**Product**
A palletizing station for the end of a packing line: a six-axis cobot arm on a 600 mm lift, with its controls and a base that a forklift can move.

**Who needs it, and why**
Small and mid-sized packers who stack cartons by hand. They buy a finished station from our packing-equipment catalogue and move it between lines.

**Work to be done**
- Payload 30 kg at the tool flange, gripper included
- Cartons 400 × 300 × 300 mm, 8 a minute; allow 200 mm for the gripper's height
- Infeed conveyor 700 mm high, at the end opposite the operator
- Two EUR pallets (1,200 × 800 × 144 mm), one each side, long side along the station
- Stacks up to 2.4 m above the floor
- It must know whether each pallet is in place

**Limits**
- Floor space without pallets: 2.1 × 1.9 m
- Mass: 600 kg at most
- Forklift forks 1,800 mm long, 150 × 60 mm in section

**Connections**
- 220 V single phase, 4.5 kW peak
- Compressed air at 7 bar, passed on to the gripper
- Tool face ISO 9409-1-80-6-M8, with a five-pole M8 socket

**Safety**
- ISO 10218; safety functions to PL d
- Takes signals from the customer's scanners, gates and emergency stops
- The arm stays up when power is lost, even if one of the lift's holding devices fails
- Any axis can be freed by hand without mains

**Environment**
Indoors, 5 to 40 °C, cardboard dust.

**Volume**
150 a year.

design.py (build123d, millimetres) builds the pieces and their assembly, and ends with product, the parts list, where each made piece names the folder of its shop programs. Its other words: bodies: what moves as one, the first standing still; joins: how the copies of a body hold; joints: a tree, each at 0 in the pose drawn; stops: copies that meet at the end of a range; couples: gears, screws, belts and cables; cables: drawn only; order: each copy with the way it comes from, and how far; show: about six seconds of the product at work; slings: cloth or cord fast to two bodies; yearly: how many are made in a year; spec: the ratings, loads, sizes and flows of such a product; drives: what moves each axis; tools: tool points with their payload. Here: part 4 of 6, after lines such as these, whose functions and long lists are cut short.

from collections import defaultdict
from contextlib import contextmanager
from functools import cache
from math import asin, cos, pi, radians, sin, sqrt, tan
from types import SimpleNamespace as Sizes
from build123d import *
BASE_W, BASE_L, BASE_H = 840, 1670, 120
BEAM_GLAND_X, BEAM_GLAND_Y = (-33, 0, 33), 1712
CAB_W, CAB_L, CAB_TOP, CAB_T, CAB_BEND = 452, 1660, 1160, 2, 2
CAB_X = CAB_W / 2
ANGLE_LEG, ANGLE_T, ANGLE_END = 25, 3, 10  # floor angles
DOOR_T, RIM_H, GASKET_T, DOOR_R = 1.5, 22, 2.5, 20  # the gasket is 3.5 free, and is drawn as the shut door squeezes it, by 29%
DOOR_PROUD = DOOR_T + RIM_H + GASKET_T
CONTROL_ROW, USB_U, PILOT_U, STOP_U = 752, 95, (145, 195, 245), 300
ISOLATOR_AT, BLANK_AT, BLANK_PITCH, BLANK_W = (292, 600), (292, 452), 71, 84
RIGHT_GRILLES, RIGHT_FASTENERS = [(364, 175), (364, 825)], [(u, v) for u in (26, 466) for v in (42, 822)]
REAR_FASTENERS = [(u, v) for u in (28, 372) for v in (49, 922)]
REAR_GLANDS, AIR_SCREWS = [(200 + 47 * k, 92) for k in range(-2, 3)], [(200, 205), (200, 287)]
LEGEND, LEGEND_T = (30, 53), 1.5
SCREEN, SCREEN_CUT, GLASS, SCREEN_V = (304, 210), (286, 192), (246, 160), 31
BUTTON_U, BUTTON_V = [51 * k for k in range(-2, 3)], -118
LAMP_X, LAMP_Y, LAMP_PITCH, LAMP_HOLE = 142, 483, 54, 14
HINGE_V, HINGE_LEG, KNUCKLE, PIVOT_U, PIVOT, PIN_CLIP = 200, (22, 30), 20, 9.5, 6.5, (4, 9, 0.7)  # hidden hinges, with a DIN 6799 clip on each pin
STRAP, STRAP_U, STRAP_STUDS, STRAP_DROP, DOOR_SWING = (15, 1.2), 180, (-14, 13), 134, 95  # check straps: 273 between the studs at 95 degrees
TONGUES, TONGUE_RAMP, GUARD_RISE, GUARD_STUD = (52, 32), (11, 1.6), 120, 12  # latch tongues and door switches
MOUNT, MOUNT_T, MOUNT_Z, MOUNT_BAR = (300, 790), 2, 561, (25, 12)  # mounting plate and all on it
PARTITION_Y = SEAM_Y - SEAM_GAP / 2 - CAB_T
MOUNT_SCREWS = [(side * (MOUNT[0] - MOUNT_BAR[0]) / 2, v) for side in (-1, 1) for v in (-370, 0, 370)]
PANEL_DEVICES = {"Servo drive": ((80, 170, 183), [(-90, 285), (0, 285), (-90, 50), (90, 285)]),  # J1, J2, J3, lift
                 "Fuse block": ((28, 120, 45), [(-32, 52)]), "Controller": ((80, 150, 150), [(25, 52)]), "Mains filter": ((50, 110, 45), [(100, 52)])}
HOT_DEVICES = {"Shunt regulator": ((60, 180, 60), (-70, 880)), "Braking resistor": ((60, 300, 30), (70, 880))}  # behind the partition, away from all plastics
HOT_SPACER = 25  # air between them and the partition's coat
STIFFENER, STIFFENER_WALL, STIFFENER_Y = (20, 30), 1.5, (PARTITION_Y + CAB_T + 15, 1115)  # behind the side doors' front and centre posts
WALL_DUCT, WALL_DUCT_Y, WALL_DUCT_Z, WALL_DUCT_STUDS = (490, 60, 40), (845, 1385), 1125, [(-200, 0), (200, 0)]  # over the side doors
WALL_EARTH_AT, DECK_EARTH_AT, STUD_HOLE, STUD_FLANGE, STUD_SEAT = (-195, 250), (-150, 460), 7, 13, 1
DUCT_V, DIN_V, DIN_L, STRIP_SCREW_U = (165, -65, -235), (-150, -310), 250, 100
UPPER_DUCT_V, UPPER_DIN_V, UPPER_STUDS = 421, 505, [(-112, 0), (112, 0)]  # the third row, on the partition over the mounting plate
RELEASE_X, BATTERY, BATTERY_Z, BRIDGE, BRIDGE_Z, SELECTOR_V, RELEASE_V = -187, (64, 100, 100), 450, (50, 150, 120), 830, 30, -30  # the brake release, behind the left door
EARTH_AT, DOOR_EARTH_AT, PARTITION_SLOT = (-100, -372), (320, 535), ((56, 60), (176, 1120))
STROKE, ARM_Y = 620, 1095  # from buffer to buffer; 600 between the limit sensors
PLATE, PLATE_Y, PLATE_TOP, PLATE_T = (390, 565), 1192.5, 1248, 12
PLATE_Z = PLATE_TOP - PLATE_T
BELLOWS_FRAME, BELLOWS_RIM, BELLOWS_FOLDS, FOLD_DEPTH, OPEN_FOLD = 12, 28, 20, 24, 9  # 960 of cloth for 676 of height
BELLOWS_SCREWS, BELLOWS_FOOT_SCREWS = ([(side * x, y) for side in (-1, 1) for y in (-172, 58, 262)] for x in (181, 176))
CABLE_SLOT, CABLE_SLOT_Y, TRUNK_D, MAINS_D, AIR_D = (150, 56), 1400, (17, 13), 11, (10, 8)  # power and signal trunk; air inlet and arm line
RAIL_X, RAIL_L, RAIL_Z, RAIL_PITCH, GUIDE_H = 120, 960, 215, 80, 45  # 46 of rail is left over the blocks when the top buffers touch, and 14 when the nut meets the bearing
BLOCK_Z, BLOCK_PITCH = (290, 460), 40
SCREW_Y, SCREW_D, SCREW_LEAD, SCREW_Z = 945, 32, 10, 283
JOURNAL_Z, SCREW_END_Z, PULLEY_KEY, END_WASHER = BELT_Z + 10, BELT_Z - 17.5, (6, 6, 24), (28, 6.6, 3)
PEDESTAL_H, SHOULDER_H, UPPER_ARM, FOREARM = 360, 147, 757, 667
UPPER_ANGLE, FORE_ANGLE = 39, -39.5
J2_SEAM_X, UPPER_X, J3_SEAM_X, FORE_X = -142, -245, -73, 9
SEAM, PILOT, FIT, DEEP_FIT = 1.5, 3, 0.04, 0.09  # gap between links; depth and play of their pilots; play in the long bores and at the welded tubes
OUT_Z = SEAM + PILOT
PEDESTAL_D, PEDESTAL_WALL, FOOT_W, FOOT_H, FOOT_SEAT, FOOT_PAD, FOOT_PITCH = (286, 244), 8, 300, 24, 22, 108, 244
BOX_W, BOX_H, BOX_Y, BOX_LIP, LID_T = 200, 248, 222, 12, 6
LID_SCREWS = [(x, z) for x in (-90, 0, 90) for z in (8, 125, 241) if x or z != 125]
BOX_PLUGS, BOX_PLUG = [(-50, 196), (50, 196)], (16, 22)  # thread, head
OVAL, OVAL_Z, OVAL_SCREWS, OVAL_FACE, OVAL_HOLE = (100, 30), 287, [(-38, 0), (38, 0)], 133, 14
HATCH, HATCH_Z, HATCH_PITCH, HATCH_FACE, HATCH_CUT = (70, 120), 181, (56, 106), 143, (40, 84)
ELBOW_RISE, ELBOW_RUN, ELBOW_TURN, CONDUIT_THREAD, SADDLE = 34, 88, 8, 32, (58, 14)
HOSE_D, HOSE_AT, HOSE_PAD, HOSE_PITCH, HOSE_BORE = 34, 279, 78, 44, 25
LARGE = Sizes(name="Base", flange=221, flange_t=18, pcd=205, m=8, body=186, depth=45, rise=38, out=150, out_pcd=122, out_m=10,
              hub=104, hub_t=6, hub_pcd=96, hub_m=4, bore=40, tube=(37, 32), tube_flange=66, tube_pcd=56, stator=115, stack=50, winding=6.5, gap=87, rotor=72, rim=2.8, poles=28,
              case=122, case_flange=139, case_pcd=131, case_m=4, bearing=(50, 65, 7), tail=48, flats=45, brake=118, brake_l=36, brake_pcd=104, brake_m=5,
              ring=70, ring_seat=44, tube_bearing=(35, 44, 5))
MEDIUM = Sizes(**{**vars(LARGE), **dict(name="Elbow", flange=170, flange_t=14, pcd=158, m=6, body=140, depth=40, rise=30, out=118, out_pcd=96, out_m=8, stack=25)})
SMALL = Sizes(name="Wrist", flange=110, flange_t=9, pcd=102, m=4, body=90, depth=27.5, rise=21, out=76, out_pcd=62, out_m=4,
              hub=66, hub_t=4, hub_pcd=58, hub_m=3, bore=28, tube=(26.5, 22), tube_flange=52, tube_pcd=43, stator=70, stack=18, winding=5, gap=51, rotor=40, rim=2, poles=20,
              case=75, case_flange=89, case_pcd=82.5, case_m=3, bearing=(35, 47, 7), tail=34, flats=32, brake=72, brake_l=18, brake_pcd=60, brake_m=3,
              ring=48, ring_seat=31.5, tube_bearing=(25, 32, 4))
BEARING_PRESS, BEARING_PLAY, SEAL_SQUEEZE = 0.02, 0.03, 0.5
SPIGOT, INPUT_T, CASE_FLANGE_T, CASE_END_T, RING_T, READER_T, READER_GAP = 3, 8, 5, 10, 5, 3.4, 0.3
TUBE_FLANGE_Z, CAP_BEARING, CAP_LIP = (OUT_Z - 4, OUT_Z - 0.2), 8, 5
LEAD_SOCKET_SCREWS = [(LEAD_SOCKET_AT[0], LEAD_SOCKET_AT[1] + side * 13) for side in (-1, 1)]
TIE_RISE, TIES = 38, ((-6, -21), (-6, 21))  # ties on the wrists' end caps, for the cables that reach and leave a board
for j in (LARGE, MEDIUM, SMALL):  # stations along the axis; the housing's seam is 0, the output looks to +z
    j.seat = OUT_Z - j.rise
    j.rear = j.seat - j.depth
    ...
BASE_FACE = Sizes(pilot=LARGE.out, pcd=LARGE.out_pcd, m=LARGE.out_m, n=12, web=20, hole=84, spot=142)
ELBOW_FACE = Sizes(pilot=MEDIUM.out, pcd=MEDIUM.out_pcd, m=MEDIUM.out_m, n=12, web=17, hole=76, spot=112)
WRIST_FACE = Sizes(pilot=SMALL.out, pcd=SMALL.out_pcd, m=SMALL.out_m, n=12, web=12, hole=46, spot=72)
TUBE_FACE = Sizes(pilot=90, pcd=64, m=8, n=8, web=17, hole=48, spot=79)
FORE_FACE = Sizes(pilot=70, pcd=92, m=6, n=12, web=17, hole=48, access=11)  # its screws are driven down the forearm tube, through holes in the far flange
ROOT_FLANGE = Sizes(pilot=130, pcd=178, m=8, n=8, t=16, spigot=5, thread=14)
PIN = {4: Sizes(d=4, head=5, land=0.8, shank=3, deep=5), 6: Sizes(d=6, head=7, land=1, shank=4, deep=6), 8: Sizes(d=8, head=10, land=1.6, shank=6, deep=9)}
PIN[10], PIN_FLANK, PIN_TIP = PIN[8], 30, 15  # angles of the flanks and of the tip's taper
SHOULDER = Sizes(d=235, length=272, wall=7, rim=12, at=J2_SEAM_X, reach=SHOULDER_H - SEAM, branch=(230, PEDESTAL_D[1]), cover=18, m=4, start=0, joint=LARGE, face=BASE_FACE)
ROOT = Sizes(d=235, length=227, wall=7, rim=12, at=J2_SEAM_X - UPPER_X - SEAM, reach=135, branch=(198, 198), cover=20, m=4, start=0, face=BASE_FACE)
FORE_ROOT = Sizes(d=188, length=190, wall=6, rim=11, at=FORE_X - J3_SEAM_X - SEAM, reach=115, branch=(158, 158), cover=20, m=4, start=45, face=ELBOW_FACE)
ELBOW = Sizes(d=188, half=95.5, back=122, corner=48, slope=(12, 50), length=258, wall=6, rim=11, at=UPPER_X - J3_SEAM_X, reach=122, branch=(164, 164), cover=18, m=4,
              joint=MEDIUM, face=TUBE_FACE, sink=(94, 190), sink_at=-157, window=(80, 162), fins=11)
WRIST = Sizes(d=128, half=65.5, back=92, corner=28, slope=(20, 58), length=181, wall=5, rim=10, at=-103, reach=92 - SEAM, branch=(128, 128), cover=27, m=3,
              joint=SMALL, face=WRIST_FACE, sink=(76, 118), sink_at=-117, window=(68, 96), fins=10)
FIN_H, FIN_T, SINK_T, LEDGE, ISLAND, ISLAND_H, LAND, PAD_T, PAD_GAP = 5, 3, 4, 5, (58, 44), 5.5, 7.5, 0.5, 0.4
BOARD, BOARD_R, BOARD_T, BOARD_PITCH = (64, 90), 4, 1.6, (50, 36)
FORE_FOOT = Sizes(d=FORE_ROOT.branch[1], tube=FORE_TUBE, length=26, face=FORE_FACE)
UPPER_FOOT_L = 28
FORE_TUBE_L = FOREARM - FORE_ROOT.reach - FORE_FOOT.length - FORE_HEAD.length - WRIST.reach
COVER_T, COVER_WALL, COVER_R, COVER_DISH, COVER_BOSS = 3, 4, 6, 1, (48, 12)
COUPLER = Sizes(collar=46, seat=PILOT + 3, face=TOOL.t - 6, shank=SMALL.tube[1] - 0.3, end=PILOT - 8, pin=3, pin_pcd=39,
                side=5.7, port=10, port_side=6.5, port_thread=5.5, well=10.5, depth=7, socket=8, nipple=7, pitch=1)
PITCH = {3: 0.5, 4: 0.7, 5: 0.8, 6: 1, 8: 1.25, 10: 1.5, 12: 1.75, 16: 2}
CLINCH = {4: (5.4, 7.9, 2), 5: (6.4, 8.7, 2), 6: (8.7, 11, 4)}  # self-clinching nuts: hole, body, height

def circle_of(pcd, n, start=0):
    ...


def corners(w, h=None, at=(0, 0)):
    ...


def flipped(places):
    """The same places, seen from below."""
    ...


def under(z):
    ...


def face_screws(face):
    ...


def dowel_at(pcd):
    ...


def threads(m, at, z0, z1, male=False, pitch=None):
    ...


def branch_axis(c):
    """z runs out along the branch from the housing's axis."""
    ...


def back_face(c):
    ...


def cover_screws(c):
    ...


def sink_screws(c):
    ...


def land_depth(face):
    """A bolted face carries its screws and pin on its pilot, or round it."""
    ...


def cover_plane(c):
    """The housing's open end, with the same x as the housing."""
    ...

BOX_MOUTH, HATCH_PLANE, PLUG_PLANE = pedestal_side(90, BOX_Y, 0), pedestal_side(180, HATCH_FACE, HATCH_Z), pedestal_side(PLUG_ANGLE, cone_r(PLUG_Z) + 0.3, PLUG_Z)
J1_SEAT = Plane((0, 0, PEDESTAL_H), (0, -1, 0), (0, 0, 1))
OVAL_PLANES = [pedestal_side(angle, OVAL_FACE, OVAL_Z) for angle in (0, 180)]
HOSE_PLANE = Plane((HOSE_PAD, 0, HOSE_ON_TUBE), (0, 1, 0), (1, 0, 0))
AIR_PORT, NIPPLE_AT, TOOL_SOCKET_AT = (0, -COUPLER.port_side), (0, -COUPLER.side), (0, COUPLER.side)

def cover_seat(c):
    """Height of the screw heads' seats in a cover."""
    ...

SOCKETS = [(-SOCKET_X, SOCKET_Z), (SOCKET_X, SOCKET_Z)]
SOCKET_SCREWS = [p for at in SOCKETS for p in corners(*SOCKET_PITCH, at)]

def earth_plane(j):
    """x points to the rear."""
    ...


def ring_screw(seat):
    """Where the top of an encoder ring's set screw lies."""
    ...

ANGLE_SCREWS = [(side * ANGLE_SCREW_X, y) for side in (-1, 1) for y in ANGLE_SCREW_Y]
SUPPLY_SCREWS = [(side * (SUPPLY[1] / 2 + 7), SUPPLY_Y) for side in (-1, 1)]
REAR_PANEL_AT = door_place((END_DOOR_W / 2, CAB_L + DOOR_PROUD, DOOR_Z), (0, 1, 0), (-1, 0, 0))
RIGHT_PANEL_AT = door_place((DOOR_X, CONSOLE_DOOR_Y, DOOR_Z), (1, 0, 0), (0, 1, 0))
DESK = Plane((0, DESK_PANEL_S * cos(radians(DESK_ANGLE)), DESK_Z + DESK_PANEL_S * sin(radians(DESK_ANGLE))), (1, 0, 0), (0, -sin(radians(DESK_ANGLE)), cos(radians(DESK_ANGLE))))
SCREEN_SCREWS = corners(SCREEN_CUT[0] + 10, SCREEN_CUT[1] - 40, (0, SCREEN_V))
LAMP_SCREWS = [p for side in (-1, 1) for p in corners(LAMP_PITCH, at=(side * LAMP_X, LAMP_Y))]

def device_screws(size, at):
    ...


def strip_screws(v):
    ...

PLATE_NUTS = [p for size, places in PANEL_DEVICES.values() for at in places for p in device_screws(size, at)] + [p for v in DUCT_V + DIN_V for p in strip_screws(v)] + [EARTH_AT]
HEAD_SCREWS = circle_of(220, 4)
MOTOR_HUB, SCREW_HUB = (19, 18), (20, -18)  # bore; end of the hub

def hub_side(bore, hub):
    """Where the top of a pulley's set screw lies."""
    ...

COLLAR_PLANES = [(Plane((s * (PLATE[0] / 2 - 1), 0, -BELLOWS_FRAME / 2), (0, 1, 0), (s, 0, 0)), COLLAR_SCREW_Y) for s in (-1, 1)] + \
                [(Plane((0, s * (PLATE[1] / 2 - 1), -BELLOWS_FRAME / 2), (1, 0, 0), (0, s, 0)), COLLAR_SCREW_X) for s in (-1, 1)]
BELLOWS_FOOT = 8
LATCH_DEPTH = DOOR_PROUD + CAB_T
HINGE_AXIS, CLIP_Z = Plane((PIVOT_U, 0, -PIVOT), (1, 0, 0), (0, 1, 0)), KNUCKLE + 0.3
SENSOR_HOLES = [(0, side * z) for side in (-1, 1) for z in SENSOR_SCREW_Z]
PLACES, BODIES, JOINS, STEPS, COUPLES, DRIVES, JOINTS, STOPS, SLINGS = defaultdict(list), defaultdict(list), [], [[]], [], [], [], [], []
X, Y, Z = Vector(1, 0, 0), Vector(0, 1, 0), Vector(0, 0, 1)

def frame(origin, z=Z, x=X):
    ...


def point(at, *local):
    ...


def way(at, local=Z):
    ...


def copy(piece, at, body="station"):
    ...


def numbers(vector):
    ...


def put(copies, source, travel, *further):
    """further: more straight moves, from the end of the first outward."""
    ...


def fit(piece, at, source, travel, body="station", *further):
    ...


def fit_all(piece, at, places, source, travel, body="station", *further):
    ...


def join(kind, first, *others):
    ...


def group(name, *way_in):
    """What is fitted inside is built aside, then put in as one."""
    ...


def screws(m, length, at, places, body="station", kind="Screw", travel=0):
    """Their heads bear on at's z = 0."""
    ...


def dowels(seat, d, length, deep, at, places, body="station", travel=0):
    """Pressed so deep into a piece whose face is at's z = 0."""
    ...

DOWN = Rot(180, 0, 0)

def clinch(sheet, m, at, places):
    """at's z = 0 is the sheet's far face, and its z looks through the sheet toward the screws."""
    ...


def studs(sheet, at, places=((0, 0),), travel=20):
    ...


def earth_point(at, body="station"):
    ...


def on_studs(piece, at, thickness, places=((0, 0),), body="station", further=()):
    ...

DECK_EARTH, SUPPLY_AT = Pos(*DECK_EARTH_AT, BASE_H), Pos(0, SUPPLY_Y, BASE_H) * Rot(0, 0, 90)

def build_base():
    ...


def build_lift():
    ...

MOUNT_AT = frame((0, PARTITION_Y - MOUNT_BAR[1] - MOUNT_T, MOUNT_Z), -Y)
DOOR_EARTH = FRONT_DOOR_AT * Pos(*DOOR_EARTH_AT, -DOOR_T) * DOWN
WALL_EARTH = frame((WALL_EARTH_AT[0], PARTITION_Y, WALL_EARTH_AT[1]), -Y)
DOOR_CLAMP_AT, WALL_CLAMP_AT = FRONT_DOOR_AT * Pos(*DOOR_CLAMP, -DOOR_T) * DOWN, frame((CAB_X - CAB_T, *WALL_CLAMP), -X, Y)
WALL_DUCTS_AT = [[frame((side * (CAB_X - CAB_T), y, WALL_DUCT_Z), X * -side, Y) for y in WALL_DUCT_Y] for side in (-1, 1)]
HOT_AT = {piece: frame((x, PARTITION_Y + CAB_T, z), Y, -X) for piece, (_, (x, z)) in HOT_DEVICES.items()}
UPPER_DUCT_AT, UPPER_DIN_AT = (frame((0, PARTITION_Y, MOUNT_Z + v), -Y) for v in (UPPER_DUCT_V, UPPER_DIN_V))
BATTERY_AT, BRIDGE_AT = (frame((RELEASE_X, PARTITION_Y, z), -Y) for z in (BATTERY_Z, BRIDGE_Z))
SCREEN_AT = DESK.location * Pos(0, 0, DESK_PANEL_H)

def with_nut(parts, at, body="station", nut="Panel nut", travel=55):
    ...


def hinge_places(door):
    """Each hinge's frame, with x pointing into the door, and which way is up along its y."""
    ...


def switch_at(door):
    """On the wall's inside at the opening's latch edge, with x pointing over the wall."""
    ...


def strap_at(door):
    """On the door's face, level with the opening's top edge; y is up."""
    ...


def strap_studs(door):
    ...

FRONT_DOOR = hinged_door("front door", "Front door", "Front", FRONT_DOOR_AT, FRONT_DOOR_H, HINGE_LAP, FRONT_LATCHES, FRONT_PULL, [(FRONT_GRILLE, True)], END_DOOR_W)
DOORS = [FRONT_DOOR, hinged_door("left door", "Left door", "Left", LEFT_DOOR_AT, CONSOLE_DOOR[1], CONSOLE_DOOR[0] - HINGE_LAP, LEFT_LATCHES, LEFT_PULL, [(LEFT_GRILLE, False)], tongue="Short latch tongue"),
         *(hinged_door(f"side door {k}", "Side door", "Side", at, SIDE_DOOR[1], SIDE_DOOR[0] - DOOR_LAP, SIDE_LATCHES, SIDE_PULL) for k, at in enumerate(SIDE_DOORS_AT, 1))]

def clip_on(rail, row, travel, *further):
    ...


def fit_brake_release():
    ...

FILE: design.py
def build_cabinet():
    inner = CAB_X - CAB_T
    with group("cabinet", Z, 1150):
        hood = fit("Console hood", Pos(), Z, 10)
        clinch(hood, 4, Pos(0, 0, CAB_TOP - CAB_T), LAMP_SCREWS)
        wall = fit("Partition", frame((0, PARTITION_Y + CAB_T, 0), -Y), Y, 20)
        join("weld", wall, hood, *(fit("Mounting bar", Pos(u, PARTITION_Y - MOUNT_BAR[1] / 2, MOUNT_Z), -Y, 20) for u, v in MOUNT_SCREWS if v == 0))
        consoles = [fit("Console side", frame((-CAB_X, 0, 0), X, Y), -X, 20)]
        with group("right wall", X, 20):
            consoles.append(fit("Console side", frame((inner, 0, 0), X, Y), X, 20))
            clinch(consoles[1], 6, RIGHT_PANEL_AT * Pos(0, 0, -LATCH_DEPTH), RIGHT_FASTENERS)
        angles = [fit("Floor angle", frame((side * inner, CAB_L / 2, BASE_H), Y * side, X * -side), -Z, 40) for side in (-1, 1)]
        housings = [fit("Housing side", frame((x, 0, 0), X, Y), X * x / abs(x), 20) for x in (-CAB_X, inner)]
        stiffeners = [fit_all("Stiffener", Pos(side * (inner - STIFFENER[0] / 2), 0, 0), [(0, y) for y in STIFFENER_Y], X * -side, 40) for side in (-1, 1)]
        with group("roof", Y, 1150):
            roof = fit("Housing roof", Pos(), Y, 10)
            clinch(roof, 6, REAR_PANEL_AT * Pos(0, 0, -LATCH_DEPTH), REAR_FASTENERS)
        for console, housing, angle, tubes in zip(consoles, housings, angles, stiffeners):
            join("weld", console, hood, wall, angle)
            join("weld", housing, roof, angle, *tubes)
            join("weld", roof, *tubes)
            join("weld", wall, tubes[0])
        join("weld", hood, fit("Desk panel", SCREEN_AT, DESK.z_dir, 20))
        for door, sheet in zip(DOORS, (hood, consoles[0], housings[1], housings[1], housings[0], housings[0])):
            places, hand = hinge_places(door)
            door.pins = put([copy(f"Hinge pin {'right' if hand > 0 else 'left'}", at) for at in places], way(door.at), 20)
            join("weld", sheet, *door.pins)
            studs(sheet, switch_at(door) * Pos(GUARD_STUD, 0, 0) * DOWN, travel=30)
            studs(sheet, strap_studs(door)[1], travel=30)
        studs(wall, WALL_EARTH)
        studs(consoles[1], WALL_CLAMP_AT, travel=40)
        for sheet, ducts in zip(housings, WALL_DUCTS_AT):
            for at in ducts:
                studs(sheet, at, WALL_DUCT_STUDS, 40)
        for piece, at in HOT_AT.items():
            studs(wall, at, device_screws(HOT_DEVICES[piece][0], (0, 0)))
        for at, places in ((UPPER_DUCT_AT, UPPER_STUDS), (UPPER_DIN_AT, UPPER_STUDS), (BATTERY_AT, device_screws(BATTERY, (0, 0)))):
            studs(wall, at, places)
        join("weld", wall, fit("Release bridge", BRIDGE_AT, -Y, 20, "station", X * -RELEASE_X))
        earth_point(WALL_EARTH)
        on_studs("Loom clamp", WALL_CLAMP_AT, 2)
        for at in sum(WALL_DUCTS_AT, []):
            on_studs("Wall duct", at, 1.5, WALL_DUCT_STUDS)
        for piece, at in HOT_AT.items():
            places = device_screws(HOT_DEVICES[piece][0], (0, 0))
            fit_all("Hex spacer", at * Pos(0, 0, STUD_SEAT), places, Y, 20)
            on_studs(piece, at * Pos(0, 0, HOT_SPACER), 2, places)
    for side in (-1, 1):
        screws(5, 10, Pos(0, 0, BASE_H + ANGLE_T), [(x, y) for x, y in ANGLE_SCREWS if x * side > 0], travel=60)
    under_desk = [Z * -300]
    on_studs("Upper duct", UPPER_DUCT_AT, 1.5, UPPER_STUDS, further=under_desk)
    on_studs("Upper DIN rail", UPPER_DIN_AT, 1, UPPER_STUDS, further=under_desk)
    clip_on("Upper DIN rail-1", 2, 80, *under_desk)
    fit_brake_release()
    with group("mounting plate", -Y, 600):
        clinch(fit("Mounting plate", MOUNT_AT, -Y, 10), 5, MOUNT_AT * Pos(0, 0, -MOUNT_T), PLATE_NUTS)
        for piece, (size, places) in PANEL_DEVICES.items():
            fit_all(piece, MOUNT_AT, places, -Y, 220)
            screws(5, 8, MOUNT_AT * Pos(0, 0, 2), [p for at in places for p in device_screws(size, at)], kind="Button screw")
        fit_all("Wire duct", MOUNT_AT, [(0, v) for v in DUCT_V], -Y, 220)
        screws(5, 8, MOUNT_AT * Pos(0, 0, 1.5), [p for v in DUCT_V for p in strip_screws(v)], kind="Button screw")
        rails = fit_all("DIN rail", MOUNT_AT, [(0, v) for v in DIN_V], -Y, 220)
        screws(5, 8, MOUNT_AT * Pos(0, 0, 1), [p for v in DIN_V for p in strip_screws(v)], kind="Button screw")
        for row, rail in enumerate(rails):
            clip_on(rail, row, 220)
        fit("Earth lug", MOUNT_AT * Pos(*EARTH_AT), -Y, 20)
        fit("Lock washer", MOUNT_AT * Pos(*EARTH_AT, 1), -Y, 20)
        screws(5, 8, MOUNT_AT * Pos(0, 0, 2.2), [EARTH_AT], kind="Button screw")
    screws(6, 10, MOUNT_AT, MOUNT_SCREWS)
    put([copy("Supply 48 V", SUPPLY_AT)], Z, 50, Y * -420)
    screws(5, 8, Pos(0, 0, BASE_H + 2), SUPPLY_SCREWS, kind="Button screw", travel=80)
    for at in map(switch_at, DOORS):
        put([copy("Door switch", at)], -way(at), 30, way(at, X) * -40)
        put([copy("Flange nut", at * Pos(GUARD_STUD, 0, -STUD_SEAT - 3) * DOWN)], -way(at), 25, way(at, X) * -50)
    join("glue", *put([copy(piece, SCREEN_AT * Pos(0, SCREEN_V, 0)) for piece in ("Touchscreen", "Touchscreen glass")], DESK.z_dir, 50))
    screws(3, 6, SCREEN_AT * Pos(0, 0, -DOOR_T) * DOWN, flipped(SCREEN_SCREWS), travel=130)
    for u, colour in zip(BUTTON_U, ("green", "green", "amber", "blue", "green")):
        fit("Legend holder", at := SCREEN_AT * Pos(u, BUTTON_V, 0), DESK.z_dir, 10)
        with_nut([copy(piece, at * Pos(0, 0, LEGEND_T)) for piece in ("Button", f"Button cap {colour}")], at, travel=140)
    for side in (-1, 1):
        join("snap", fit("Lamp bush", Pos(side * LAMP_X, LAMP_Y, CAB_TOP), Z, 20), hood)
        put([copy(f"Signal lamp {part}", Pos(side * LAMP_X, LAMP_Y, CAB_TOP)) for part in ("foot", "pole", "body", "lens")], Z, 20)
    screws(4, 10, Pos(0, 0, CAB_TOP + 5), LAMP_SCREWS, kind="Button screw")
    foot = Pos(0, PLATE_Y, CAB_TOP + BELLOWS_FOOT)
    join("glue", *put([copy("Bellows", foot), copy("Bellows foot", foot), copy("Bellows collar", Pos(0, PLATE_Y, PLATE_Z), "lift")], Z, 100))
    SLINGS.append(["Bellows-1", "station", "lift"])  # it unfolds between the roof and the lift plate, and carries nothing
    for side in (-1, 1):
        screws(5, 8, Pos(0, PLATE_Y, CAB_TOP - CAB_T) * DOWN, [(x, -y) for x, y in BELLOWS_FOOT_SCREWS if x * side > 0], kind="Button screw", travel=130)
    for plane, places in COLLAR_PLANES:
        screws(4, 8, Pos(0, PLATE_Y, PLATE_Z) * plane.location, [(u, 0) for u in places], "lift", "Button screw")
    join("press", fit("Lift plate", Pos(0, ARM_Y, PLATE_TOP), Z, 30, "lift"), fit("Slot grommet", Pos(0, 0, PLATE_Z), Z, 20, "lift"))
    screws(8, 25, Pos(0, ARM_Y, PLATE_TOP), HEAD_SCREWS, "lift")
    screws(5, 20, Pos(0, PLATE_Y, PLATE_TOP), BELLOWS_SCREWS, "lift", "Black button screw")


def build_panel(face, seal, at, body="station", grilles=(), welded=()):
    """welded: pieces, their places and their ways in, which go on before the coat and the gasket."""
    out = way(at)
    sheet = fit(face, at, out, 10, body)
    join("weld", sheet, *(fit(piece, place, -out, 6, body, *further) for piece, place, *further in welded))
    join("glue", sheet, fit(f"{seal} gasket", at * Pos(0, 0, GASKET_T / 2 - DOOR_PROUD), -out, 20, body))
    for place, blown in grilles:
        join("snap", put([copy(piece, at * Pos(*place), body) for piece in ("Grille", "Filter mat", "Fan")[:2 + blown]], out, 70)[0], sheet)
    return sheet


def hang_door(door):
    """The door is hooked in by its latches' tongues and lowered on its two pins. Their clips can be reached only while it stands open."""
    body, out, (hinges, hand) = door.body, way(door.at), hinge_places(door)
    latches = [f"{body} latch {k}" for k in (1, 2)]
    with group(body, Z, KNUCKLE + 4, way(hinges[0], X) * -16, out * 120):
        welded = [("Hinge socket", at * Pos(0, hand * KNUCKLE / 2, 0), way(at, X) * 6, out * -34) for at in hinges]
        welded += [("Weld stud", at, out * -34) for at in [strap_studs(door)[0]] + [DOOR_EARTH, DOOR_CLAMP_AT] * (door is FRONT_DOOR)]
        sheet = build_panel(door.face, door.seal, door.at, body, door.grilles, welded)
        join("snap", fit("Door pull", door.at * Pos(*door.pull), out, 30, body), sheet)
        for latch, place in zip(latches, door.latches):
            at = door.at * Pos(*place) * Rot(0, 0, 180 * (door.edge > 0))
            lock = [copy("Latch", at, body), copy("Latch insert", at, latch)]
            with_nut(lock, at, body)
            fit(door.tongue, at, -out, 12, latch)
            screws(5, 10, at * Pos(0, 0, -LATCH_DEPTH - 3) * DOWN, [(0, 0)], latch, "Button screw")
            JOINTS.append({"name": latch, "type": "hinge", "on": body, "moves": latch, "at": point(at, 0, 0, -10), "axis": numbers(out), "range": [0, 90], "holds_by": lock})
        if door is FRONT_DOOR:
            front_fittings(door.at, body)
    for at, pin in zip(hinges, door.pins):
        join("snap", fit("Hinge clip", frame(point(at, PIVOT_U, hand * CLIP_Z, -PIVOT), Z, -way(at, X)), way(at, X), 50), pin)
    strap = copy("Check strap", strap_at(door))
    STEPS[-1].append({"put": [strap], "in_place": "tied"})
    for at, owner, reach in zip(strap_studs(door), (body, "station"), (40 + LATCH_DEPTH - DOOR_T, 40)):
        put([copy("Flange nut", at * Pos(0, 0, STUD_SEAT + STRAP[1]), owner)], -out, 11, way(hinges[0], X) * 30, Z * -60, -out * (reach + 110 * (door is FRONT_DOOR)))
    SLINGS.append([strap, "station", body])
    JOINTS.insert(-2, {"name": body, "type": "hinge", "on": "station", "moves": body, "at": point(hinges[0], PIVOT_U, hand * KNUCKLE / 2, -PIVOT), "axis": numbers(way(hinges[0], -Y)),
                       "range": [0, DOOR_SWING], "after": dict.fromkeys(latches, 90), "holds_by": "hand"})


def front_fittings(at, body):
    with_nut([copy("USB port", at * Pos(USB_U, CONTROL_ROW), body)], at * Pos(USB_U, CONTROL_ROW), body)
    for u, colour in zip(PILOT_U, ("white", "green", "red")):
        fit("Legend holder", place := at * Pos(u, CONTROL_ROW), way(at), 10, body)
        with_nut([copy(f"Pilot lamp {colour}", place * Pos(0, 0, LEGEND_T), body)], place, body)
    for place, pieces in (((STOP_U, CONTROL_ROW), ("Emergency stop", "Emergency stop head", "Stop contacts")), (ISOLATOR_AT, ("Isolator plate", "Isolator knob", "Isolator switch"))):
        put([copy(piece, at * Pos(*place), body) for piece in pieces[:2]], way(at), 30)
        fit(pieces[2], at * Pos(*place), -way(at), 30, body)
    earth_point(DOOR_EARTH, body)
    on_studs("Loom clamp", DOOR_CLAMP_AT, 2, body=body)
    fit("Blank plate", at * Pos(*BLANK_AT), way(at), 10, body)
    screws(4, 8, at * Pos(*BLANK_AT, DOOR_T), corners(BLANK_PITCH), body, "Button screw")
    fit_all("Nut M4", at * Pos(*BLANK_AT, -DOOR_T) * DOWN, corners(BLANK_PITCH), -way(at), 12, body)


def build_doors():
    for door in DOORS:
        hang_door(door)
    with group("right panel", X, 120):
        build_panel("Right panel", "Console", RIGHT_PANEL_AT, grilles=zip(RIGHT_GRILLES, (False, True)))
    fit_all("Panel screw", RIGHT_PANEL_AT, RIGHT_FASTENERS, X, 45)
    with group("rear panel", Y, 120):
        at = REAR_PANEL_AT
        build_panel("Rear panel", "Rear", at)
        for piece, place in zip(("Mains gland", "Spare gland", "Spare gland", "Spare gland", "Air gland"), REAR_GLANDS):
            with_nut([copy(piece, at * Pos(*place))], at * Pos(*place), nut="Gland nut")
        fit("Air set", at * Pos(AIR_SCREWS[0][0], sum(v for _, v in AIR_SCREWS) / 2, 0), -Y, 30)
        screws(5, 8, at, AIR_SCREWS, kind="Button screw")
    fit_all("Panel screw", at, REAR_FASTENERS, Y, 45)
    fit_all("Beam gland", Pos(0, BEAM_GLAND_Y, BASE_H), [(x, 0) for x in BEAM_GLAND_X], Z, 20)


# The arm's frames. Each joint's z points to its output, and its x away from its housing's branch
UPPER_WAY, FORE_WAY = (Vector(0, cos(radians(a)), sin(radians(a))) for a in (UPPER_ANGLE, FORE_ANGLE))
SHOULDER_POINT = Vector(0, ARM_Y, PLATE_TOP + PEDESTAL_H + SHOULDER_H)
ELBOW_POINT = SHOULDER_POINT + UPPER_WAY * UPPER_ARM
WRIST_POINT = ELBOW_POINT + FORE_WAY * FOREARM
PEDESTAL_AT = Pos(0, ARM_Y, PLATE_TOP)
J1 = PEDESTAL_AT * J1_SEAT.location
J2 = frame(SHOULDER_POINT + X * J2_SEAM_X, -X, Z)
ROOT_AT = frame(SHOULDER_POINT + X * (J2_SEAM_X - SEAM), -X, -UPPER_WAY)
UPPER_TUBE_AT = frame(SHOULDER_POINT + X * UPPER_X + UPPER_WAY * (ROOT.reach + UPPER_FOOT_L), UPPER_WAY, X)
J3 = frame(ELBOW_POINT + X * J3_SEAM_X, X, UPPER_WAY)
FORE_ROOT_AT = frame(ELBOW_POINT + X * (J3_SEAM_X + SEAM), X, -FORE_WAY)
FORE_TUBE_AT = frame(ELBOW_POINT + X * FORE_X + FORE_WAY * (FORE_ROOT.reach + FORE_FOOT.length), FORE_WAY, X)
J4 = frame(WRIST_POINT + X * (FORE_X + WRIST.at), -X, FORE_WAY)
J5 = frame(J4.position - X * (WRIST.reach + SEAM) - Y * WRIST.at, Y, -X)
J6 = frame(J5.position + Y * (WRIST.reach + SEAM) + Z * WRIST.at, -Z, Y)
TOOL_AT = frame(J6.position - Z * SEAM, -Z, Y)
LID_AT = PEDESTAL_AT * BOX_MOUTH.location
HOSE_ELBOW_AT = frame(J2.position + X * (SHOULDER.length + SHOULDER.cover - COVER_DISH), X, Y) * Rot(0, 0, ELBOW_TURN)


# Drives: what motor x ratio x efficiency gives, the reducer's limit, the worst standing load with 30 kg, and the brake's margin over that load
#   Lift    3.2 N m x 2.5 on a 10 mm lead x 0.85 = 4270 N; load 2200 N; the motor's brake 3.4 times, the screw's own 2.7 times
#   J4-J6   1.25 x 120 x 0.7 = 105 N m; reducer 140 as a mean load; load 82, and 110 while it speeds up; brake 4.2 times
# With the flange down, as in palletizing, a load's distance under the flange adds nothing at J4 or J5. Tilted, 30 kg may lie up to 100 off the flange.
# The ranges are each axis's own. The controller's zones keep the arm off itself, the cabinet and the signal lamps.
# Screws in the arm, the lift and the latches go in with medium threadlocker; covers and heat sinks lie on a film of sealant, which is not drawn
# A brake or encoder is changed from the rear: three screws free the end cap and the reader, and a set screw each ring.
def clock(seat, m, pcd, at, body):
    """Presses a diamond pin down to its shoulder, on at's z = 0."""
    join("press", seat, *fit_all(f"Diamond pin {PIN[m].d}", at, dowel_at(pcd), way(at), PIN[m].deep + 5, body))


def seat_pin(j, at):
    return j.m, j.pcd, at * Pos(0, 0, j.seat)


def face_pin(face, at):
    return face.m, face.pcd, at * Pos(0, 0, -land_depth(face))


def fit_casting(piece, at, source, body, *pins):
    """Its pins are pressed in on the bench, so that no reducer's bearings take the force."""
    with group(f"pinned {piece.lower()} of {body}", source, 30):
        casting = fit(piece, at, source, 10, body)
        for pin in pins:
            clock(casting, *pin, body)
    return casting


def fit_ring(piece, at, seat, body, way_in):
    fit(piece, at, -way(at), way_in, body)
    side = at * ring_screw(seat).location
    fit("Ring set screw", side, way(side), 20, body)


def fit_reducer(joint):
    """With its cable tube."""
    j, size, at, output_at, moving = joint.j, joint.j.name, joint.at, joint.output_at, joint.moving
    _, joint.output, joint.cam = put([copy(f"{size} reducer", at, joint.fixed), copy(f"{size} reducer output", output_at, moving), copy(f"{size} reducer input", at, joint.spin)], way(at), 10)
    fit(f"{j.name} cable tube", output_at, way(at), 10 - j.tube_end, moving)
    screws(3, 10, output_at * Pos(0, 0, TUBE_FLANGE_Z[1]), circle_of(j.tube_pcd, 3), moving, "Countersunk screw")


def fit_motor(joint):
    """Motor, brake and encoders, from the rear."""
    j, at, fixed, moving, spin = joint.j, joint.at, joint.fixed, joint.moving, joint.spin
    rear, size, kind = -way(at), j.name, "Wrist" if j is SMALL else "Arm"

    def travel(z):
        return round(z - j.tube_end + 5)

    def rear_screws(m, length, z, places, body=fixed):
        screws(m, length, at * Pos(0, 0, z) * DOWN, flipped(places), body, travel=travel(z) + length)

    with group(f"{joint.name} rotor", rear, travel(j.shaft)):  # the shaft stands on its hub while the bearing is pressed on
        shaft = fit(f"{size} rotor shaft", at, rear, 10, spin)
        joint.magnets = fit(f"{size} rotor", at, rear, travel(j.stack_top), spin)
        seat = at * Pos(0, 0, j.wall - j.bearing[2])
        inner, outer = put([copy(f"{kind} bearing inner", seat, spin), copy(f"{kind} bearing outer", seat, fixed)], rear, travel(j.wall))
    rear_screws(j.hub_m, j.hub_t + 6, j.shaft - j.hub_t, circle_of(j.hub_pcd, 6), spin)
    with group(f"{joint.name} stator", rear, travel(j.rear)):
        shell = fit(f"{size} motor case", at, -rear, 10, fixed)
        joint.stack, _ = put([copy(f"{size} stator", at, fixed), copy(f"{size} windings", at, fixed)], -rear, j.rear - j.wall + 10)
        if j is not SMALL:
            earth = at * earth_plane(j).location
            for piece, z in (("Earth lug", 0), ("Lock washer", 1)):
                fit(piece, earth * Pos(0, 0, z), way(earth), 10, fixed)
            screws(5, 10, earth * Pos(0, 0, 2.2), [(0, 0)], fixed, "Button screw")
    rear_screws(j.case_m, 12, j.rear - CASE_FLANGE_T, circle_of(j.case_pcd, 6))
    put([copy(f"{kind} brake", at * Pos(0, 0, j.case_end), fixed), copy(f"{kind} brake disc", at * Pos(0, 0, j.case_end), spin)], rear, travel(j.case_end))
    rear_screws(j.brake_m, 25 if j is SMALL else 40, j.brake_end + j.brake_m, circle_of(j.brake_pcd, 3, 60))
    fit_ring(f"{kind} motor encoder ring", at * Pos(0, 0, j.shaft_end + RING_T), j.ring_seat, spin, travel(j.brake_end))
    fit(f"{kind} encoder reader", at * Pos(0, 0, j.brake_end), rear, travel(j.brake_end), fixed)
    fit_ring(f"{kind} output encoder ring", at * Pos(0, 0, j.tube_shoulder), j.tube_bearing[0] - BEARING_PLAY, moving, travel(j.tube_shoulder))
    with group(f"{joint.name} end cap", rear, travel(j.cap_seat)):
        cap, back = fit(f"{kind} end cap", at * Pos(0, 0, j.cap_seat), rear, 10, fixed), at * Pos(0, 0, j.cap_end)
        seat = at * Pos(0, 0, j.tube_end)
        join("press", cap, put([copy(f"{kind} tube bearing outer", seat, fixed), copy(f"{kind} tube bearing inner", seat, moving)], -rear, 20)[0])
        if j is not SMALL:
            socket = fit("Lead socket", back, rear, 10, fixed)
            screws(3, 8, back * Pos(0, 0, -2) * DOWN, flipped(LEAD_SOCKET_SCREWS), fixed)
            join("snap", fit("Lead plug", back, -way(at, X), 14, fixed), socket)
    rear_screws(3, 35, j.cap_end, circle_of(j.brake_pcd, 3))
    join("glue", shaft, joint.magnets)
    join("glue", shell, joint.stack, outer)  # the outer ring slides into its seat, with a releasable retaining compound
    join("press", shaft, inner)


def cartridge(name, j, housing, at, output_at, fixed, moving):
    """Builds a joint's drive on the bench, and screws it into its housing."""
    joint, out = Sizes(name=name, j=j, at=at, output_at=output_at, fixed=fixed, moving=moving, spin=f"{name} rotor"), way(at)
    with group(f"{name} cartridge", out, 40 - j.cap_end):
        fit_reducer(joint)
        fit_motor(joint)
    screws(j.m, {4: 16, 6: 25, 8: 30}[j.m], at * Pos(0, 0, j.seat + j.flange_t), circle_of(j.pcd, 12, 15), fixed)
    join("press", housing, fit(f"{j.name} seam seal", at, out, 15, fixed))
    return joint


def drive(joint, limits, ratio, rated, peak, speed):
    axis = {"type": "hinge", "on": joint.fixed, "at": point(joint.at, 0, 0, joint.j.seat + 8), "axis": numbers(way(joint.at))}
    JOINTS.extend([{"name": joint.name, "moves": joint.moving, "range": limits, **axis}, {"name": joint.spin, "moves": joint.spin, **axis}])
    COUPLES.append({"follows": joint.spin, "drive": joint.name, "ratio": -ratio, "between": [joint.cam, joint.output], "unit": True})
    DRIVES.append({"joint": joint.name, "by": [joint.stack, joint.magnets], "rated": rated, "peak": peak, "speed": speed, "brake": True})


def bolt_face(face, at, body, travel):
    """at's z looks out of the link; the screws stand inside it, and are driven through the opening opposite."""
    screws(face.m, {4: 16, 8: 30, 10: 35}[face.m], at * Pos(0, 0, -face.web) * DOWN, face_screws(face), body, travel=travel)


def branch_at(c, at):
    return at * branch_axis(c).offset(c.reach).location


def close(piece, c, at, body):
    at = at * cover_plane(c).location
    fit(piece, at, way(at), 20, body)
    screws(c.m, {18: 16, 20: 20, 27: 25}[c.cover], at * Pos(0, 0, cover_seat(c)), cover_screws(c), body, travel=40)


def sink_at(c, at):
    return at * back_face(c).location * Pos(0, 0, -FIN_H - SINK_T)


def board_at(c, at):
    return sink_at(c, at) * Pos(0, 0, -ISLAND_H) * DOWN


def fit_sink(piece, c, at, body):
    """A wrist's board is plugged to its motor before it goes in."""
    seat, board = sink_at(c, at), board_at(c, at)
    with group(f"{body} heat sink", way(seat), 40):
        fit(piece, seat, way(seat), 10, body)
        if c is WRIST:
            fit("Gap pad", board * Pos(0, 0, -PAD_T), way(board), 10, body)
            fit("Driver board", board, way(board), 10, body)
            screws(3, 6, board * Pos(0, 0, BOARD_T), corners(*BOARD_PITCH), body)
    screws(3, 8, seat * Pos(0, 0, SINK_T), sink_screws(c), body)


def build_pedestal():
    pedestal = fit_casting("Pedestal", PEDESTAL_AT, Z, "lift", seat_pin(LARGE, J1))
    for side in (-1, 1):
        put([copy("Screw M16x50", PEDESTAL_AT * Pos(side * FOOT_PITCH / 2, v * FOOT_PITCH / 2, FOOT_SEAT), "lift") for v in (-1, 1)], Z, 52, way(PEDESTAL_AT, X) * side * 100)
    drive(cartridge("J1", LARGE, pedestal, J1, frame(J1.position, Z, -X), "lift", "shoulder"), [-180, 180], 171, 1190, 2900, 105)
    fit_all("Box plug", PEDESTAL_AT * Pos(0, 0, BOX_H), BOX_PLUGS, Z, 20, "lift")
    for angle, plane in zip((0, 180), OVAL_PLANES):
        fit("Oval plate", PEDESTAL_AT * Rot(0, 0, angle), X * cos(radians(angle)), 30, "lift")
        screws(4, 25, PEDESTAL_AT * plane.location, OVAL_SCREWS, "lift", "Button screw")
    fit("Hatch", PEDESTAL_AT * Rot(0, 0, 180), -X, 30, "lift")
    screws(4, 25, PEDESTAL_AT * HATCH_PLANE.location, corners(*HATCH_PITCH), "lift", "Button screw")
    plug = PEDESTAL_AT * PLUG_PLANE.location
    fit("Screw plug", plug, way(plug), 20, "lift")
    fit("Box lid", LID_AT, Y, 20, "lift")
    screws(4, 14, LID_AT * Pos(0, 0, LID_T), LID_SCREWS, "lift")
    sockets = fit_all("Heavy socket", LID_AT * Pos(0, 0, LID_T), SOCKETS, Y, 45, "lift")
    screws(4, 10, LID_AT * Pos(0, 0, LID_T + 4), SOCKET_SCREWS, "lift")
    for socket, place, entry in zip(sockets, SOCKETS, ("Signal gland", "Power gland")):
        at = LID_AT * Pos(*place, LID_T)
        with group(f"plug of {socket}", Y, 40):
            hood = fit("Heavy plug", at, Y, 10, "lift")
            fit(entry, at * Plane.XZ.offset(40).location * Pos(0, 72, 0), -Z, 20, "lift")
        join("snap", hood, socket)

def build_arm():
    shoulder = fit_casting("Shoulder housing", J2, Z, "shoulder", seat_pin(LARGE, J2), face_pin(BASE_FACE, branch_at(SHOULDER, J2)))
    # J1's screws are tightened inside the empty drum, through its two open ends: there is 200 of room over each head
    put([copy("Screw M10x35", J1 * Pos(u, v, SEAM + BASE_FACE.web), "shoulder") for u, v in face_screws(BASE_FACE)], Z, SHOULDER.reach, X * SHOULDER.length)
    drive(cartridge("J2", LARGE, shoulder, J2, ROOT_AT * Pos(0, 0, -SEAM), "shoulder", "upper arm"), [UPPER_ANGLE - 225, UPPER_ANGLE + 45], 171, 1190, 2900, 105)
    close("Shoulder cover", SHOULDER, J2, "shoulder")
    put([copy("Hose nipple", HOSE_ELBOW_AT, "shoulder"), copy("Hose elbow", HOSE_ELBOW_AT, "hose swivel")], X, 20)
    fit_casting("Upper arm drum", ROOT_AT, -X, "upper arm", face_pin(BASE_FACE, ROOT_AT * DOWN), face_pin(ROOT_FLANGE, branch_at(ROOT, ROOT_AT)))
    bolt_face(BASE_FACE, ROOT_AT * DOWN, "upper arm", ROOT.length + 20)
    close("Upper arm cover", ROOT, ROOT_AT, "upper arm")
    with group("upper tube", UPPER_WAY, 30):
        tube = fit("Upper tube", UPPER_TUBE_AT, UPPER_WAY, 10, "upper arm")
        join("weld", tube, fit("Upper tube foot", branch_at(ROOT, ROOT_AT), -UPPER_WAY, 30, "upper arm"), fit("Upper tube head", branch_at(ELBOW, J3), UPPER_WAY, 30, "upper arm"))
    screws(ROOT_FLANGE.m, 20, branch_at(ROOT, ROOT_AT) * Pos(0, 0, ROOT_FLANGE.t - ROOT_FLANGE.m), face_screws(ROOT_FLANGE), "upper arm")
    fit("Hose saddle", UPPER_TUBE_AT, X, 30, "upper arm")
    screws(4, 16, UPPER_TUBE_AT * HOSE_PLANE.location, corners(HOSE_PITCH), "upper arm")
    fit("Hose fitting", UPPER_TUBE_AT * HOSE_PLANE.location, X, 20, "upper arm")
    JOINTS.append({"name": "hose swivel", "type": "hinge", "on": "shoulder", "moves": "hose swivel", "at": point(HOSE_ELBOW_AT, 0, 0, 8), "axis": numbers(-X)})
    COUPLES.append({"follows": "hose swivel", "drive": "J2", "ratio": 1, "cable": True})  # the hose drags it round, with a little lag
    elbow = fit_casting("Elbow housing", J3, UPPER_WAY, "upper arm", seat_pin(MEDIUM, J3), face_pin(TUBE_FACE, branch_at(ELBOW, J3)))
    bolt_face(TUBE_FACE, branch_at(ELBOW, J3), "upper arm", 115)
    joint = cartridge("J3", MEDIUM, elbow, J3, FORE_ROOT_AT * Pos(0, 0, -SEAM), "upper arm", "forearm")
    drive(joint, [UPPER_ANGLE - FORE_ANGLE + side * 180 for side in (-1, 1)], 141, 495, 1200, 120)
    fit_sink("Elbow heat sink", ELBOW, J3, "upper arm")
    close("Elbow cover", ELBOW, J3, "upper arm")
    foot_at, head_at = branch_at(FORE_ROOT, FORE_ROOT_AT), branch_at(WRIST, J4)
    fit_casting("Forearm drum", FORE_ROOT_AT, X, "forearm", face_pin(ELBOW_FACE, FORE_ROOT_AT * DOWN), face_pin(FORE_FACE, foot_at))
    bolt_face(ELBOW_FACE, FORE_ROOT_AT * DOWN, "forearm", FORE_ROOT.length + 20)
    with group("forearm tube", FORE_WAY, 30):
        tube = fit("Forearm tube", FORE_TUBE_AT, FORE_WAY, 10, "forearm")
        join("weld", tube, fit("Forearm foot", foot_at, -FORE_WAY, 30, "forearm"), fit("Forearm head", head_at, FORE_WAY, 30, "forearm"))
    screws(FORE_FACE.m, 30, foot_at * Pos(0, 0, FORE_FOOT.length - 6), face_screws(FORE_FACE), "forearm", travel=FORE_TUBE_L + 60)
    close("Forearm cover", FORE_ROOT, FORE_ROOT_AT, "forearm")
    for name, at, index, fixed, moving, limit, speed in (("J4", J4, Y, "forearm", "wrist 1", 180, 210), ("J5", J5, -Z, "wrist 1", "wrist 2", 180, 180), ("J6", J6, Y, "wrist 2", "flange", 210, 180)):
        housing = fit_casting("Wrist housing", at, way(at, X), fixed, seat_pin(SMALL, at), face_pin(WRIST_FACE, branch_at(WRIST, at)))
        bolt_face(WRIST_FACE, branch_at(WRIST, at), fixed, 84)
        drive(cartridge(name, SMALL, housing, at, frame(at.position, way(at), index), fixed, moving), [-limit, limit], 120, 105, 217, speed)
        fit_sink("Wrist heat sink", WRIST, at, fixed)
        for x, y in TIES[:1 + (at is not J6)]:
            join("glue", fit("Cable tie", at * Pos(x, y, SMALL.cap_end) * DOWN, -way(at), 45, fixed), f"Wrist end cap-{len(PLACES['Wrist end cap'])}")
        close("Wrist cover", WRIST, at, fixed)
    with group("tool flange", -Z, 40):
        flange = fit("Tool flange", TOOL_AT, -Z, 10, "flange")
        clock(flange, *face_pin(WRIST_FACE, TOOL_AT * DOWN), "flange")
        dowels(flange, COUPLER.pin, 8, COUPLER.face - COUPLER.seat, TOOL_AT * under(COUPLER.seat).location, dowel_at(COUPLER.pin_pcd), "flange")
        with group("tool coupler", Z, 20):
            join("glue", fit("Tool coupler", TOOL_AT, Z, 10, "flange"), fit("Air nipple", TOOL_AT * Pos(*NIPPLE_AT, COUPLER.end), Z, 15, "flange"))
            fit("Tool socket", TOOL_AT * Pos(*TOOL_SOCKET_AT, COUPLER.face - COUPLER.depth), -Z, 30, "flange")
    screws(SMALL.out_m, 16, TOOL_AT * Pos(0, 0, WRIST_FACE.web), circle_of(SMALL.out_pcd, 12, 15), "flange")


for stage in (build_base, build_lift, build_cabinet, build_pedestal, build_arm, build_doors):
    stage()


def copies(piece, shape):
    return [at * shape for at in PLACES[piece]]


# ================================================================ product
WHITE, GREY, BLACK = "#f4f4f2 paint", "#dfe2e6 paint", "black paint"
S235, DC01, AL, A356 = "mild steel S235", "steel DC01", "aluminium 6061-T6", "aluminium A356"


def made(material, finish, *names):
    return {name: {"folder": name.lower().replace(" ", "_"), "material": material, "finish": finish} for name in names}


def unit(what, *parts):
    """parts: name, material, finish, grams, and the threads if it has any."""
    return {name: {"bought": what, "material": material, "finish": finish, "grams": grams, **({"threads": sum(cut, [])} if cut else {})} for name, material, finish, grams, *cut in parts}


def collar(m=22, length=14):
    return threads(m, [(0, 0)], 0, -length, True, 1.5)


def nut_thread(m, z0, z1):
    return threads(m, [(0, 0)], z0, z1, pitch=1.5)


def set_thread(hub):
    at = hub_side(*hub).location
    return [{"male": False, "d": 4, "pitch": PITCH[4], "from": point(at, 0, 0, 1), "to": point(at, 0, 0, -6)}]


def reducer_unit(j, what, weights):
    size, bolts = j.name, threads(j.out_m, circle_of(j.out_pcd, 12, 15), OUT_Z, OUT_Z - 2.25 * j.out_m)
    return unit(what, (f"{size} reducer", "alloy steel", "grey steel", weights[0], threads(j.case_m, circle_of(j.case_pcd, 6), j.rear, j.rear + 10)),
                (f"{size} reducer output", "bearing steel", "bright steel", weights[1], threads(3, circle_of(j.tube_pcd, 3), TUBE_FLANGE_Z[0], TUBE_FLANGE_Z[0] - 8), bolts),
                (f"{size} reducer input", "alloy steel", "bright steel", weights[2], threads(j.hub_m, circle_of(j.hub_pcd, 6), j.shaft, j.shaft + INPUT_T)))


def joint_units(j, reducer, weights, motor, motor_weights):
    return {**reducer_unit(j, reducer, weights),
            **unit(motor, (f"{j.name} stator", "laminated silicon steel", "steel", motor_weights[0]), (f"{j.name} windings", "copper, potted", "copper", motor_weights[1]),
                   (f"{j.name} rotor", "steel ring with neodymium magnets", "nickel", motor_weights[2])),
            **unit(f"axial lip seal {j.flange + 2}, NBR", (f"{j.name} seam seal", "rubber NBR", "dark grey rubber", j.flange // 20))}


def thin_bearing(name, size, grams, kind="radial"):
    return unit("thin section bearing {} x {} x {}, {}".format(*size, kind), (f"{name} inner", "bearing steel", "bright steel", grams // 3), (f"{name} outer", "bearing steel", "bright steel", grams - grams // 3))


def ring_unit(name, j, seat, bits):
    at = ring_screw(seat).location
    thread = [{"male": False, "d": 3, "pitch": PITCH[3], "from": point(at, 0, 0, (j.ring - seat) / 2 - 6), "to": point(at, 0, 0, -6)}]
    return unit(f"magnetic ring {j.ring} on a hub for a set screw, bore {round(seat, 1):g}, absolute {bits} bit", (name, "steel", "dark grey steel", j.ring, thread))


def rear_units(name, j, brake, grams):
    return {**thin_bearing(f"{name} bearing", j.bearing, j.bearing[0], "radial, clearance C3"),  # the press fit on the rotor shaft takes up the extra clearance
            **thin_bearing(f"{name} tube bearing", j.tube_bearing, 3 * j.tube_bearing[2]),
            **unit(f"spring-applied hollow-shaft brake {brake}", (f"{name} brake", "steel", "zinc steel", grams, threads(3, circle_of(j.brake_pcd, 3), -j.brake_l, 10 - j.brake_l)), (f"{name} brake disc", "steel", "dark grey steel", grams // 8)),
            **ring_unit(f"{name} motor encoder ring", j, j.ring_seat, 18), **ring_unit(f"{name} output encoder ring", j, j.tube_bearing[0] - BEARING_PLAY, 20),
            **unit(f"dual absolute encoder reader {j.ring} in an aluminium carrier, with a self-powered turn counter, 5 V, BiSS Safety", (f"{name} encoder reader", "aluminium", "black anodised aluminium", j.cap * j.cap // 130))}


def screw_entry(name):
    kind, size = name.rsplit(" ", 1)
    return {"bought": f"{dict(S='ISO4762', B='ISO7380', C='ISO10642')[kind[0]]} {size}", "finish": "blackened steel" if kind == "Black button screw" or kind == "Screw" and size[1] in "34" else "zinc steel"}


PIECES = {
    **made(S235, BLACK, "Deck", "Runner", "Front plate", "Crossbeam", "Beam cap", "Cross bar", "Fork bar", "Anchor sleeve", "Chain post", "Pallet stop"),
    **made(AL, BLACK, "Lift plate"),
    **made(S235, "dark grey paint", "Lift foot", "Upright", "Rail bed", "Gusset", "Corner gusset", "Frame tie", "Carriage plate", "Column", "Column diaphragm", "Column head"),
    **made(S235, "zinc steel", "Bearing plate", "Drive plate", "Motor plate", "Post", "Nut bracket"),
    **made(S235, GREY, "Floor angle", "Stiffener", "Mounting bar"),
    **made(DC01, GREY, "Console side", "Housing side", "Console hood", "Housing roof", "Partition", "Desk panel", "Side door", "Front door", "Rear panel", "Right panel", "Left door",
           "Blank plate", "Release bridge"),
    **made("galvanised steel DX51D", "zinc steel", "Mounting plate"),
    **made(A356, WHITE, "Pedestal", "Shoulder housing", "Upper arm drum", "Elbow housing", "Forearm drum", "Wrist housing"),
    **made(AL, WHITE, "Upper tube", "Upper tube foot", "Upper tube head", "Forearm tube", "Forearm foot", "Forearm head", "Box lid", "Tool flange", "Elbow heat sink", "Wrist heat sink"),
    **made(AL, "aluminium", *(f"{j.name} {piece}" for j in (LARGE, MEDIUM, SMALL) for piece in ("motor case", "cable tube")), "Arm end cap", "Wrist end cap", "Tool coupler"),
    **made("alloy steel 42CrMo4", "blackened steel", *(f"{j.name} rotor shaft" for j in (LARGE, MEDIUM, SMALL))),
    **made(AL, WHITE, "Shoulder cover", "Upper arm cover", "Elbow cover", "Forearm cover", "Wrist cover", "Hose saddle"),
    **made("PA12", WHITE, "Oval plate", "Hatch"),
    **made("FR4", "green plastic", "Driver board"),
    **joint_units(LARGE, "cycloidal reducer, hollow unit 221, 171 to 1, 1225 N m, with angular contact main bearings", (9800, 3300, 900), "frameless torque motor 115 x 50, 8.2 N m, 3000 rpm, 320 V, 10 A", (1650, 330, 620)),
    **joint_units(MEDIUM, "cycloidal reducer, hollow unit 170, 141 to 1, 495 N m, with crossed roller bearing", (5700, 1900, 700), "frameless torque motor 115 x 25, 4.3 N m, 3000 rpm, 320 V, 5.5 A", (820, 300, 330)),
    **joint_units(SMALL, "strain wave reducer, hollow unit 25 high torque, 120 to 1, 87 N m at 2000 rpm, 140 N m mean, with crossed roller bearing", (1250, 420, 200), "frameless torque motor 70 x 18, 1.25 N m, 4200 rpm, 48 V, 14 A", (160, 110, 112)),
    **rear_units("Arm", LARGE, "16 N m, 24 V 25 W", 1600), **rear_units("Wrist", SMALL, "2 N m, 48 V 11 W", 380),
    "Ring set screw": {"bought": "ISO4026 M3x6"},
    **unit("keyed and latching hybrid connector, 4 x 30 A 400 V and 10 signal poles, socket on a foot", ("Lead socket", "PBT-GF30 V0", "black plastic", 14)),
    **unit("keyed and latching hybrid connector, 4 x 30 A 400 V and 10 signal poles, plug", ("Lead plug", "PBT-GF30 V0", "grey plastic", 12)),
    **unit("blanking plug M16 x 1.5", ("Box plug", "PA6", "#f4f4f2 plastic", 3, collar(BOX_PLUG[0], 8))),
    **unit("thermal gap pad 58 x 44 x 0.5", ("Gap pad", "silicone", "grey rubber", 3)),
    # The power connector has an 18-pole insert and the signal connector a 42-pole one; both are drawn alike
    **unit("heavy-duty connector 10B, panel housing with locking levers, insert and cable clamp, 16 A 500 V", ("Heavy socket", "aluminium", "dark grey paint", 200)),
    **unit("self-adhesive stand-off with a cable tie", ("Cable tie", "PA6", "black plastic", 2)),
    **unit("heavy-duty connector 10B, side-entry hood with insert, 16 A 500 V", ("Heavy plug", "aluminium", "grey paint", 260, [{"male": False, "d": 25, "pitch": 1.5, "from": [0, -40, 72], "to": [0, -26, 72]}])),
    **{k: v for name, d in zip(("Power gland", "Signal gland"), TRUNK_D) for k, v in unit(f"brass cable gland M25, insert for {d} mm", (name, "brass", "nickel", 60, collar(25, 8))).items()},
    **{k: v for name, insert in (("Mains gland", f"insert for {MAINS_D} mm"), ("Air gland", f"insert for {AIR_D[0]} mm"), ("Spare gland", "with blanking plug"))
       for k, v in unit(f"polyamide cable gland M20, {insert}", (name, "PA6", "black plastic", 12, collar(20, 10))).items()},
    **unit("polyamide cable gland M12, with blanking plug", ("Beam gland", "PA6", "black plastic", 4, collar(12, 8))),
    **unit("gland lock nut M20", ("Gland nut", "PA6", "black plastic", 3, nut_thread(20, 0, 5))),
    **unit("straight conduit fitting M32 for 34 mm hose", ("Hose fitting", "PA6", "black plastic", 35, collar(32, 5))),
    **unit("swivelling elbow conduit fitting M32 for 34 mm hose", ("Hose nipple", "PA6", "black plastic", 15, collar(32, 10)), ("Hose elbow", "PA6", "black plastic", 55)),
    **unit("full-bore hose nipple with plain 7 mm stem, for 8 x 6 tube, with crimp sleeve", ("Air nipple", "stainless steel", "bright steel", 5)),
    **unit("M8 panel socket, five poles, keyed, 3 A, screw-in, with moulded lead", ("Tool socket", "brass", "nickel", 7, threads(COUPLER.socket, [(0, 0)], 0, -8, True, COUPLER.pitch))),
    **unit("screw plug M10 x 1", ("Screw plug", "steel", "zinc steel", 8, threads(10, [(0, 0)], 0, -8, True, 1))),
    **unit(f"profile rail and carriages 30, {RAIL_L} long, 38.7 kN", ("Guide rail", "bearing steel", "bright steel", 4280), ("Guide block", "bearing steel", "grey steel", 880, threads(8, corners(BLOCK_PITCH), GUIDE_H, GUIDE_H - 12))),
    **unit("ball screw with ball nut and catch nut 32 x 10, thread 847 long, 47.1 kN", ("Ball screw", "hardened steel", "bright steel", 5500, threads(25, [(0, 0)], JOURNAL_Z - SCREW_Z, JOURNAL_Z - SCREW_Z + 17, True, 1.5),
                                                                       threads(6, [(0, 0)], SCREW_END_Z - SCREW_Z, SCREW_END_Z - SCREW_Z + 16)), ("Ball nut", "hardened steel", "grey steel", 1000), ("Catch nut", "steel", "grey steel", 630)),
    **unit("flanged fixed-end bearing unit 25, angular contact pair", ("Screw support", "steel", "blackened steel", 1500), ("Screw support sleeve", "bearing steel", "bright steel", 230)),
    **unit("lock nut M25 x 1.5", ("Screw lock nut", "steel", "blackened steel", 50, nut_thread(25, 0, 12))),
    **unit("spring-applied brake 8 N m, 24 V 25 W, square flange 92, bore 25 with keyway", ("Screw brake", "steel", "zinc steel", 1400), ("Screw brake hub", "steel", "dark grey steel", 230)),
    **unit("parallel key 8 x 7 x 28", ("Brake key", "steel", "steel", 12)),
    **unit("shaft end washer 28 x 6.6 x 3", ("End washer", "steel", "zinc steel", 13)),
    "Washer M10": {"bought": "ISO7089 M10"},
    **unit("push-in union for 8 mm tube, with a foot", ("Air union", "PBT-GF30", "black plastic", 9)),
    "Top bearing inner": {"bought": "BEARING 6205"}, "Top bearing outer": {"bought": "BEARING 6205"},
    **unit("thick washer M8, DIN 7349", ("Thick washer", "steel", "zinc steel", 9)),
    **unit("external circlip 25", ("Circlip", "spring steel", "blackened steel", 2)),
    **unit("parallel key 6 x 6 x 24", ("Pulley key", "steel", "steel", 7)),
    **unit("timing pulley HTD 5M, 60 teeth, 15 mm belt, bore 20, keyway", ("Screw pulley", "aluminium", "aluminium", 360, set_thread(SCREW_HUB))),
    **unit("timing pulley HTD 5M, 24 teeth, 15 mm belt, bore 19, keyway", ("Motor pulley", "steel", "steel", 130, set_thread(MOTOR_HUB))),
    "Set screw": {"bought": "ISO4026 M4x6"},
    "Timing belt": {"bought": "timing belt HTD 5M, 15 wide, endless, 475 long", "material": "rubber", "finish": "black rubber", "grams": 23, "flexible": True},
    **unit("AC servo motor 1 kW, 3.2 N m, 3000 rpm, 220 V, with 4 N m brake and safety-rated absolute encoder", ("Lift motor", "aluminium", "black paint", 3400), ("Lift motor shaft", "steel", "bright steel", 340, threads(6, [(0, 0)], -40, -24))),
    **unit("rubber buffer 30 x 40, M8 stud", ("Buffer", "rubber NR", "black rubber", 45, threads(8, [(0, 0)], 0, -12, True))),
    **unit("rubber buffer 40 x 60, M8 stud", ("Top buffer", "rubber NR", "black rubber", 110, threads(8, [(0, 0)], 0, -12, True))),
    **unit("inductive proximity sensor, flat, 8 mm range, 24 V PNP", ("Limit sensor", "PBT-GF30", "yellow plastic", 35)),
    **unit("end bracket of a drag chain 50 x 26, radius 125", ("Drag chain end", "PA6", "black plastic", 14)),
    **unit("folding bellows 390 x 565, stroke 620, with end frames", ("Bellows", "fabric", "black fabric", 1100), ("Bellows foot", "aluminium", BLACK, 1000, threads(5, BELLOWS_FOOT_SCREWS, -BELLOWS_FOOT, 0)),
           ("Bellows collar", "aluminium", BLACK, 1500, threads(5, BELLOWS_SCREWS, 0, -BELLOWS_FRAME),
            [{"male": False, "d": 4, "pitch": 0.7, "from": point(plane.location, u, 0, 0), "to": point(plane.location, u, 0, -9)} for plane, places in COLLAR_PLANES for u in places])),
    **unit("photoelectric pallet sensor 24 V on its bracket", ("Pallet sensor", "PBT-GF30", "dark grey plastic", 90, threads(5, SENSOR_HOLES, 0, -6))),
    **unit("filter grille 150, with fan 24 V 5 W where fitted", ("Grille", "ABS", "#d6d6d4 plastic", 130), ("Filter mat", "felt", "dark grey felt", 8), ("Fan", "PBT-GF30", "black plastic", 260)),
    **unit("snap-in recessed pull 36 x 98", ("Door pull", "ABS", "black plastic", 18)),
    **unit("quarter-turn cabinet latch, 22 mm", ("Latch", "zinc", "black paint", 55, collar()), ("Latch insert", "zinc", "chrome", 30, threads(5, [(0, 0)], -LATCH_DEPTH - 2.8, 9.2 - LATCH_DEPTH))),
    **{k: v for name, reach in zip(("Latch tongue", "Short latch tongue"), TONGUES) for k, v in unit(f"latch tongue {reach}", (name, "steel", "zinc steel", reach // 2)).items()},
    "Hinge clip": {"bought": f"DIN6799 {PIN_CLIP[0]}"},
    "Check strap": {"bought": "door check strap, polyester webbing 15 wide, with two eyelets", "material": "fabric", "finish": "black fabric", "grams": 6},
    **unit("legend plate holder for a 22 mm hole", ("Legend holder", "PA6", "black plastic", 3)),
    **unit("self-adhesive anti-slip machine pad 150 x 64 x 4, NBR", ("Sole", "rubber NBR", "black rubber", 48)),
    **unit("concealed weld-on hinge, socket leaf", ("Hinge socket", "steel", GREY, 15)),
    **{k: v for hand in ("left", "right") for k, v in unit(f"concealed weld-on hinge, leaf with a grooved pin, {hand} hand", (f"Hinge pin {hand}", "steel", GREY, 60)).items()},
    **unit("shouldered panel screw M6, head 34", ("Panel screw", "stainless steel", "chrome", 55, threads(6, [(0, 0)], -DOOR_PROUD, -DOOR_PROUD - 8, True))),
    **{f"Clinch nut M{m}": {"bought": f"CLINCH M{m}"} for m in CLINCH}, "Nut M4": {"bought": "ISO4032 M4"}, "Nut M5": {"bought": "ISO4032 M5"},
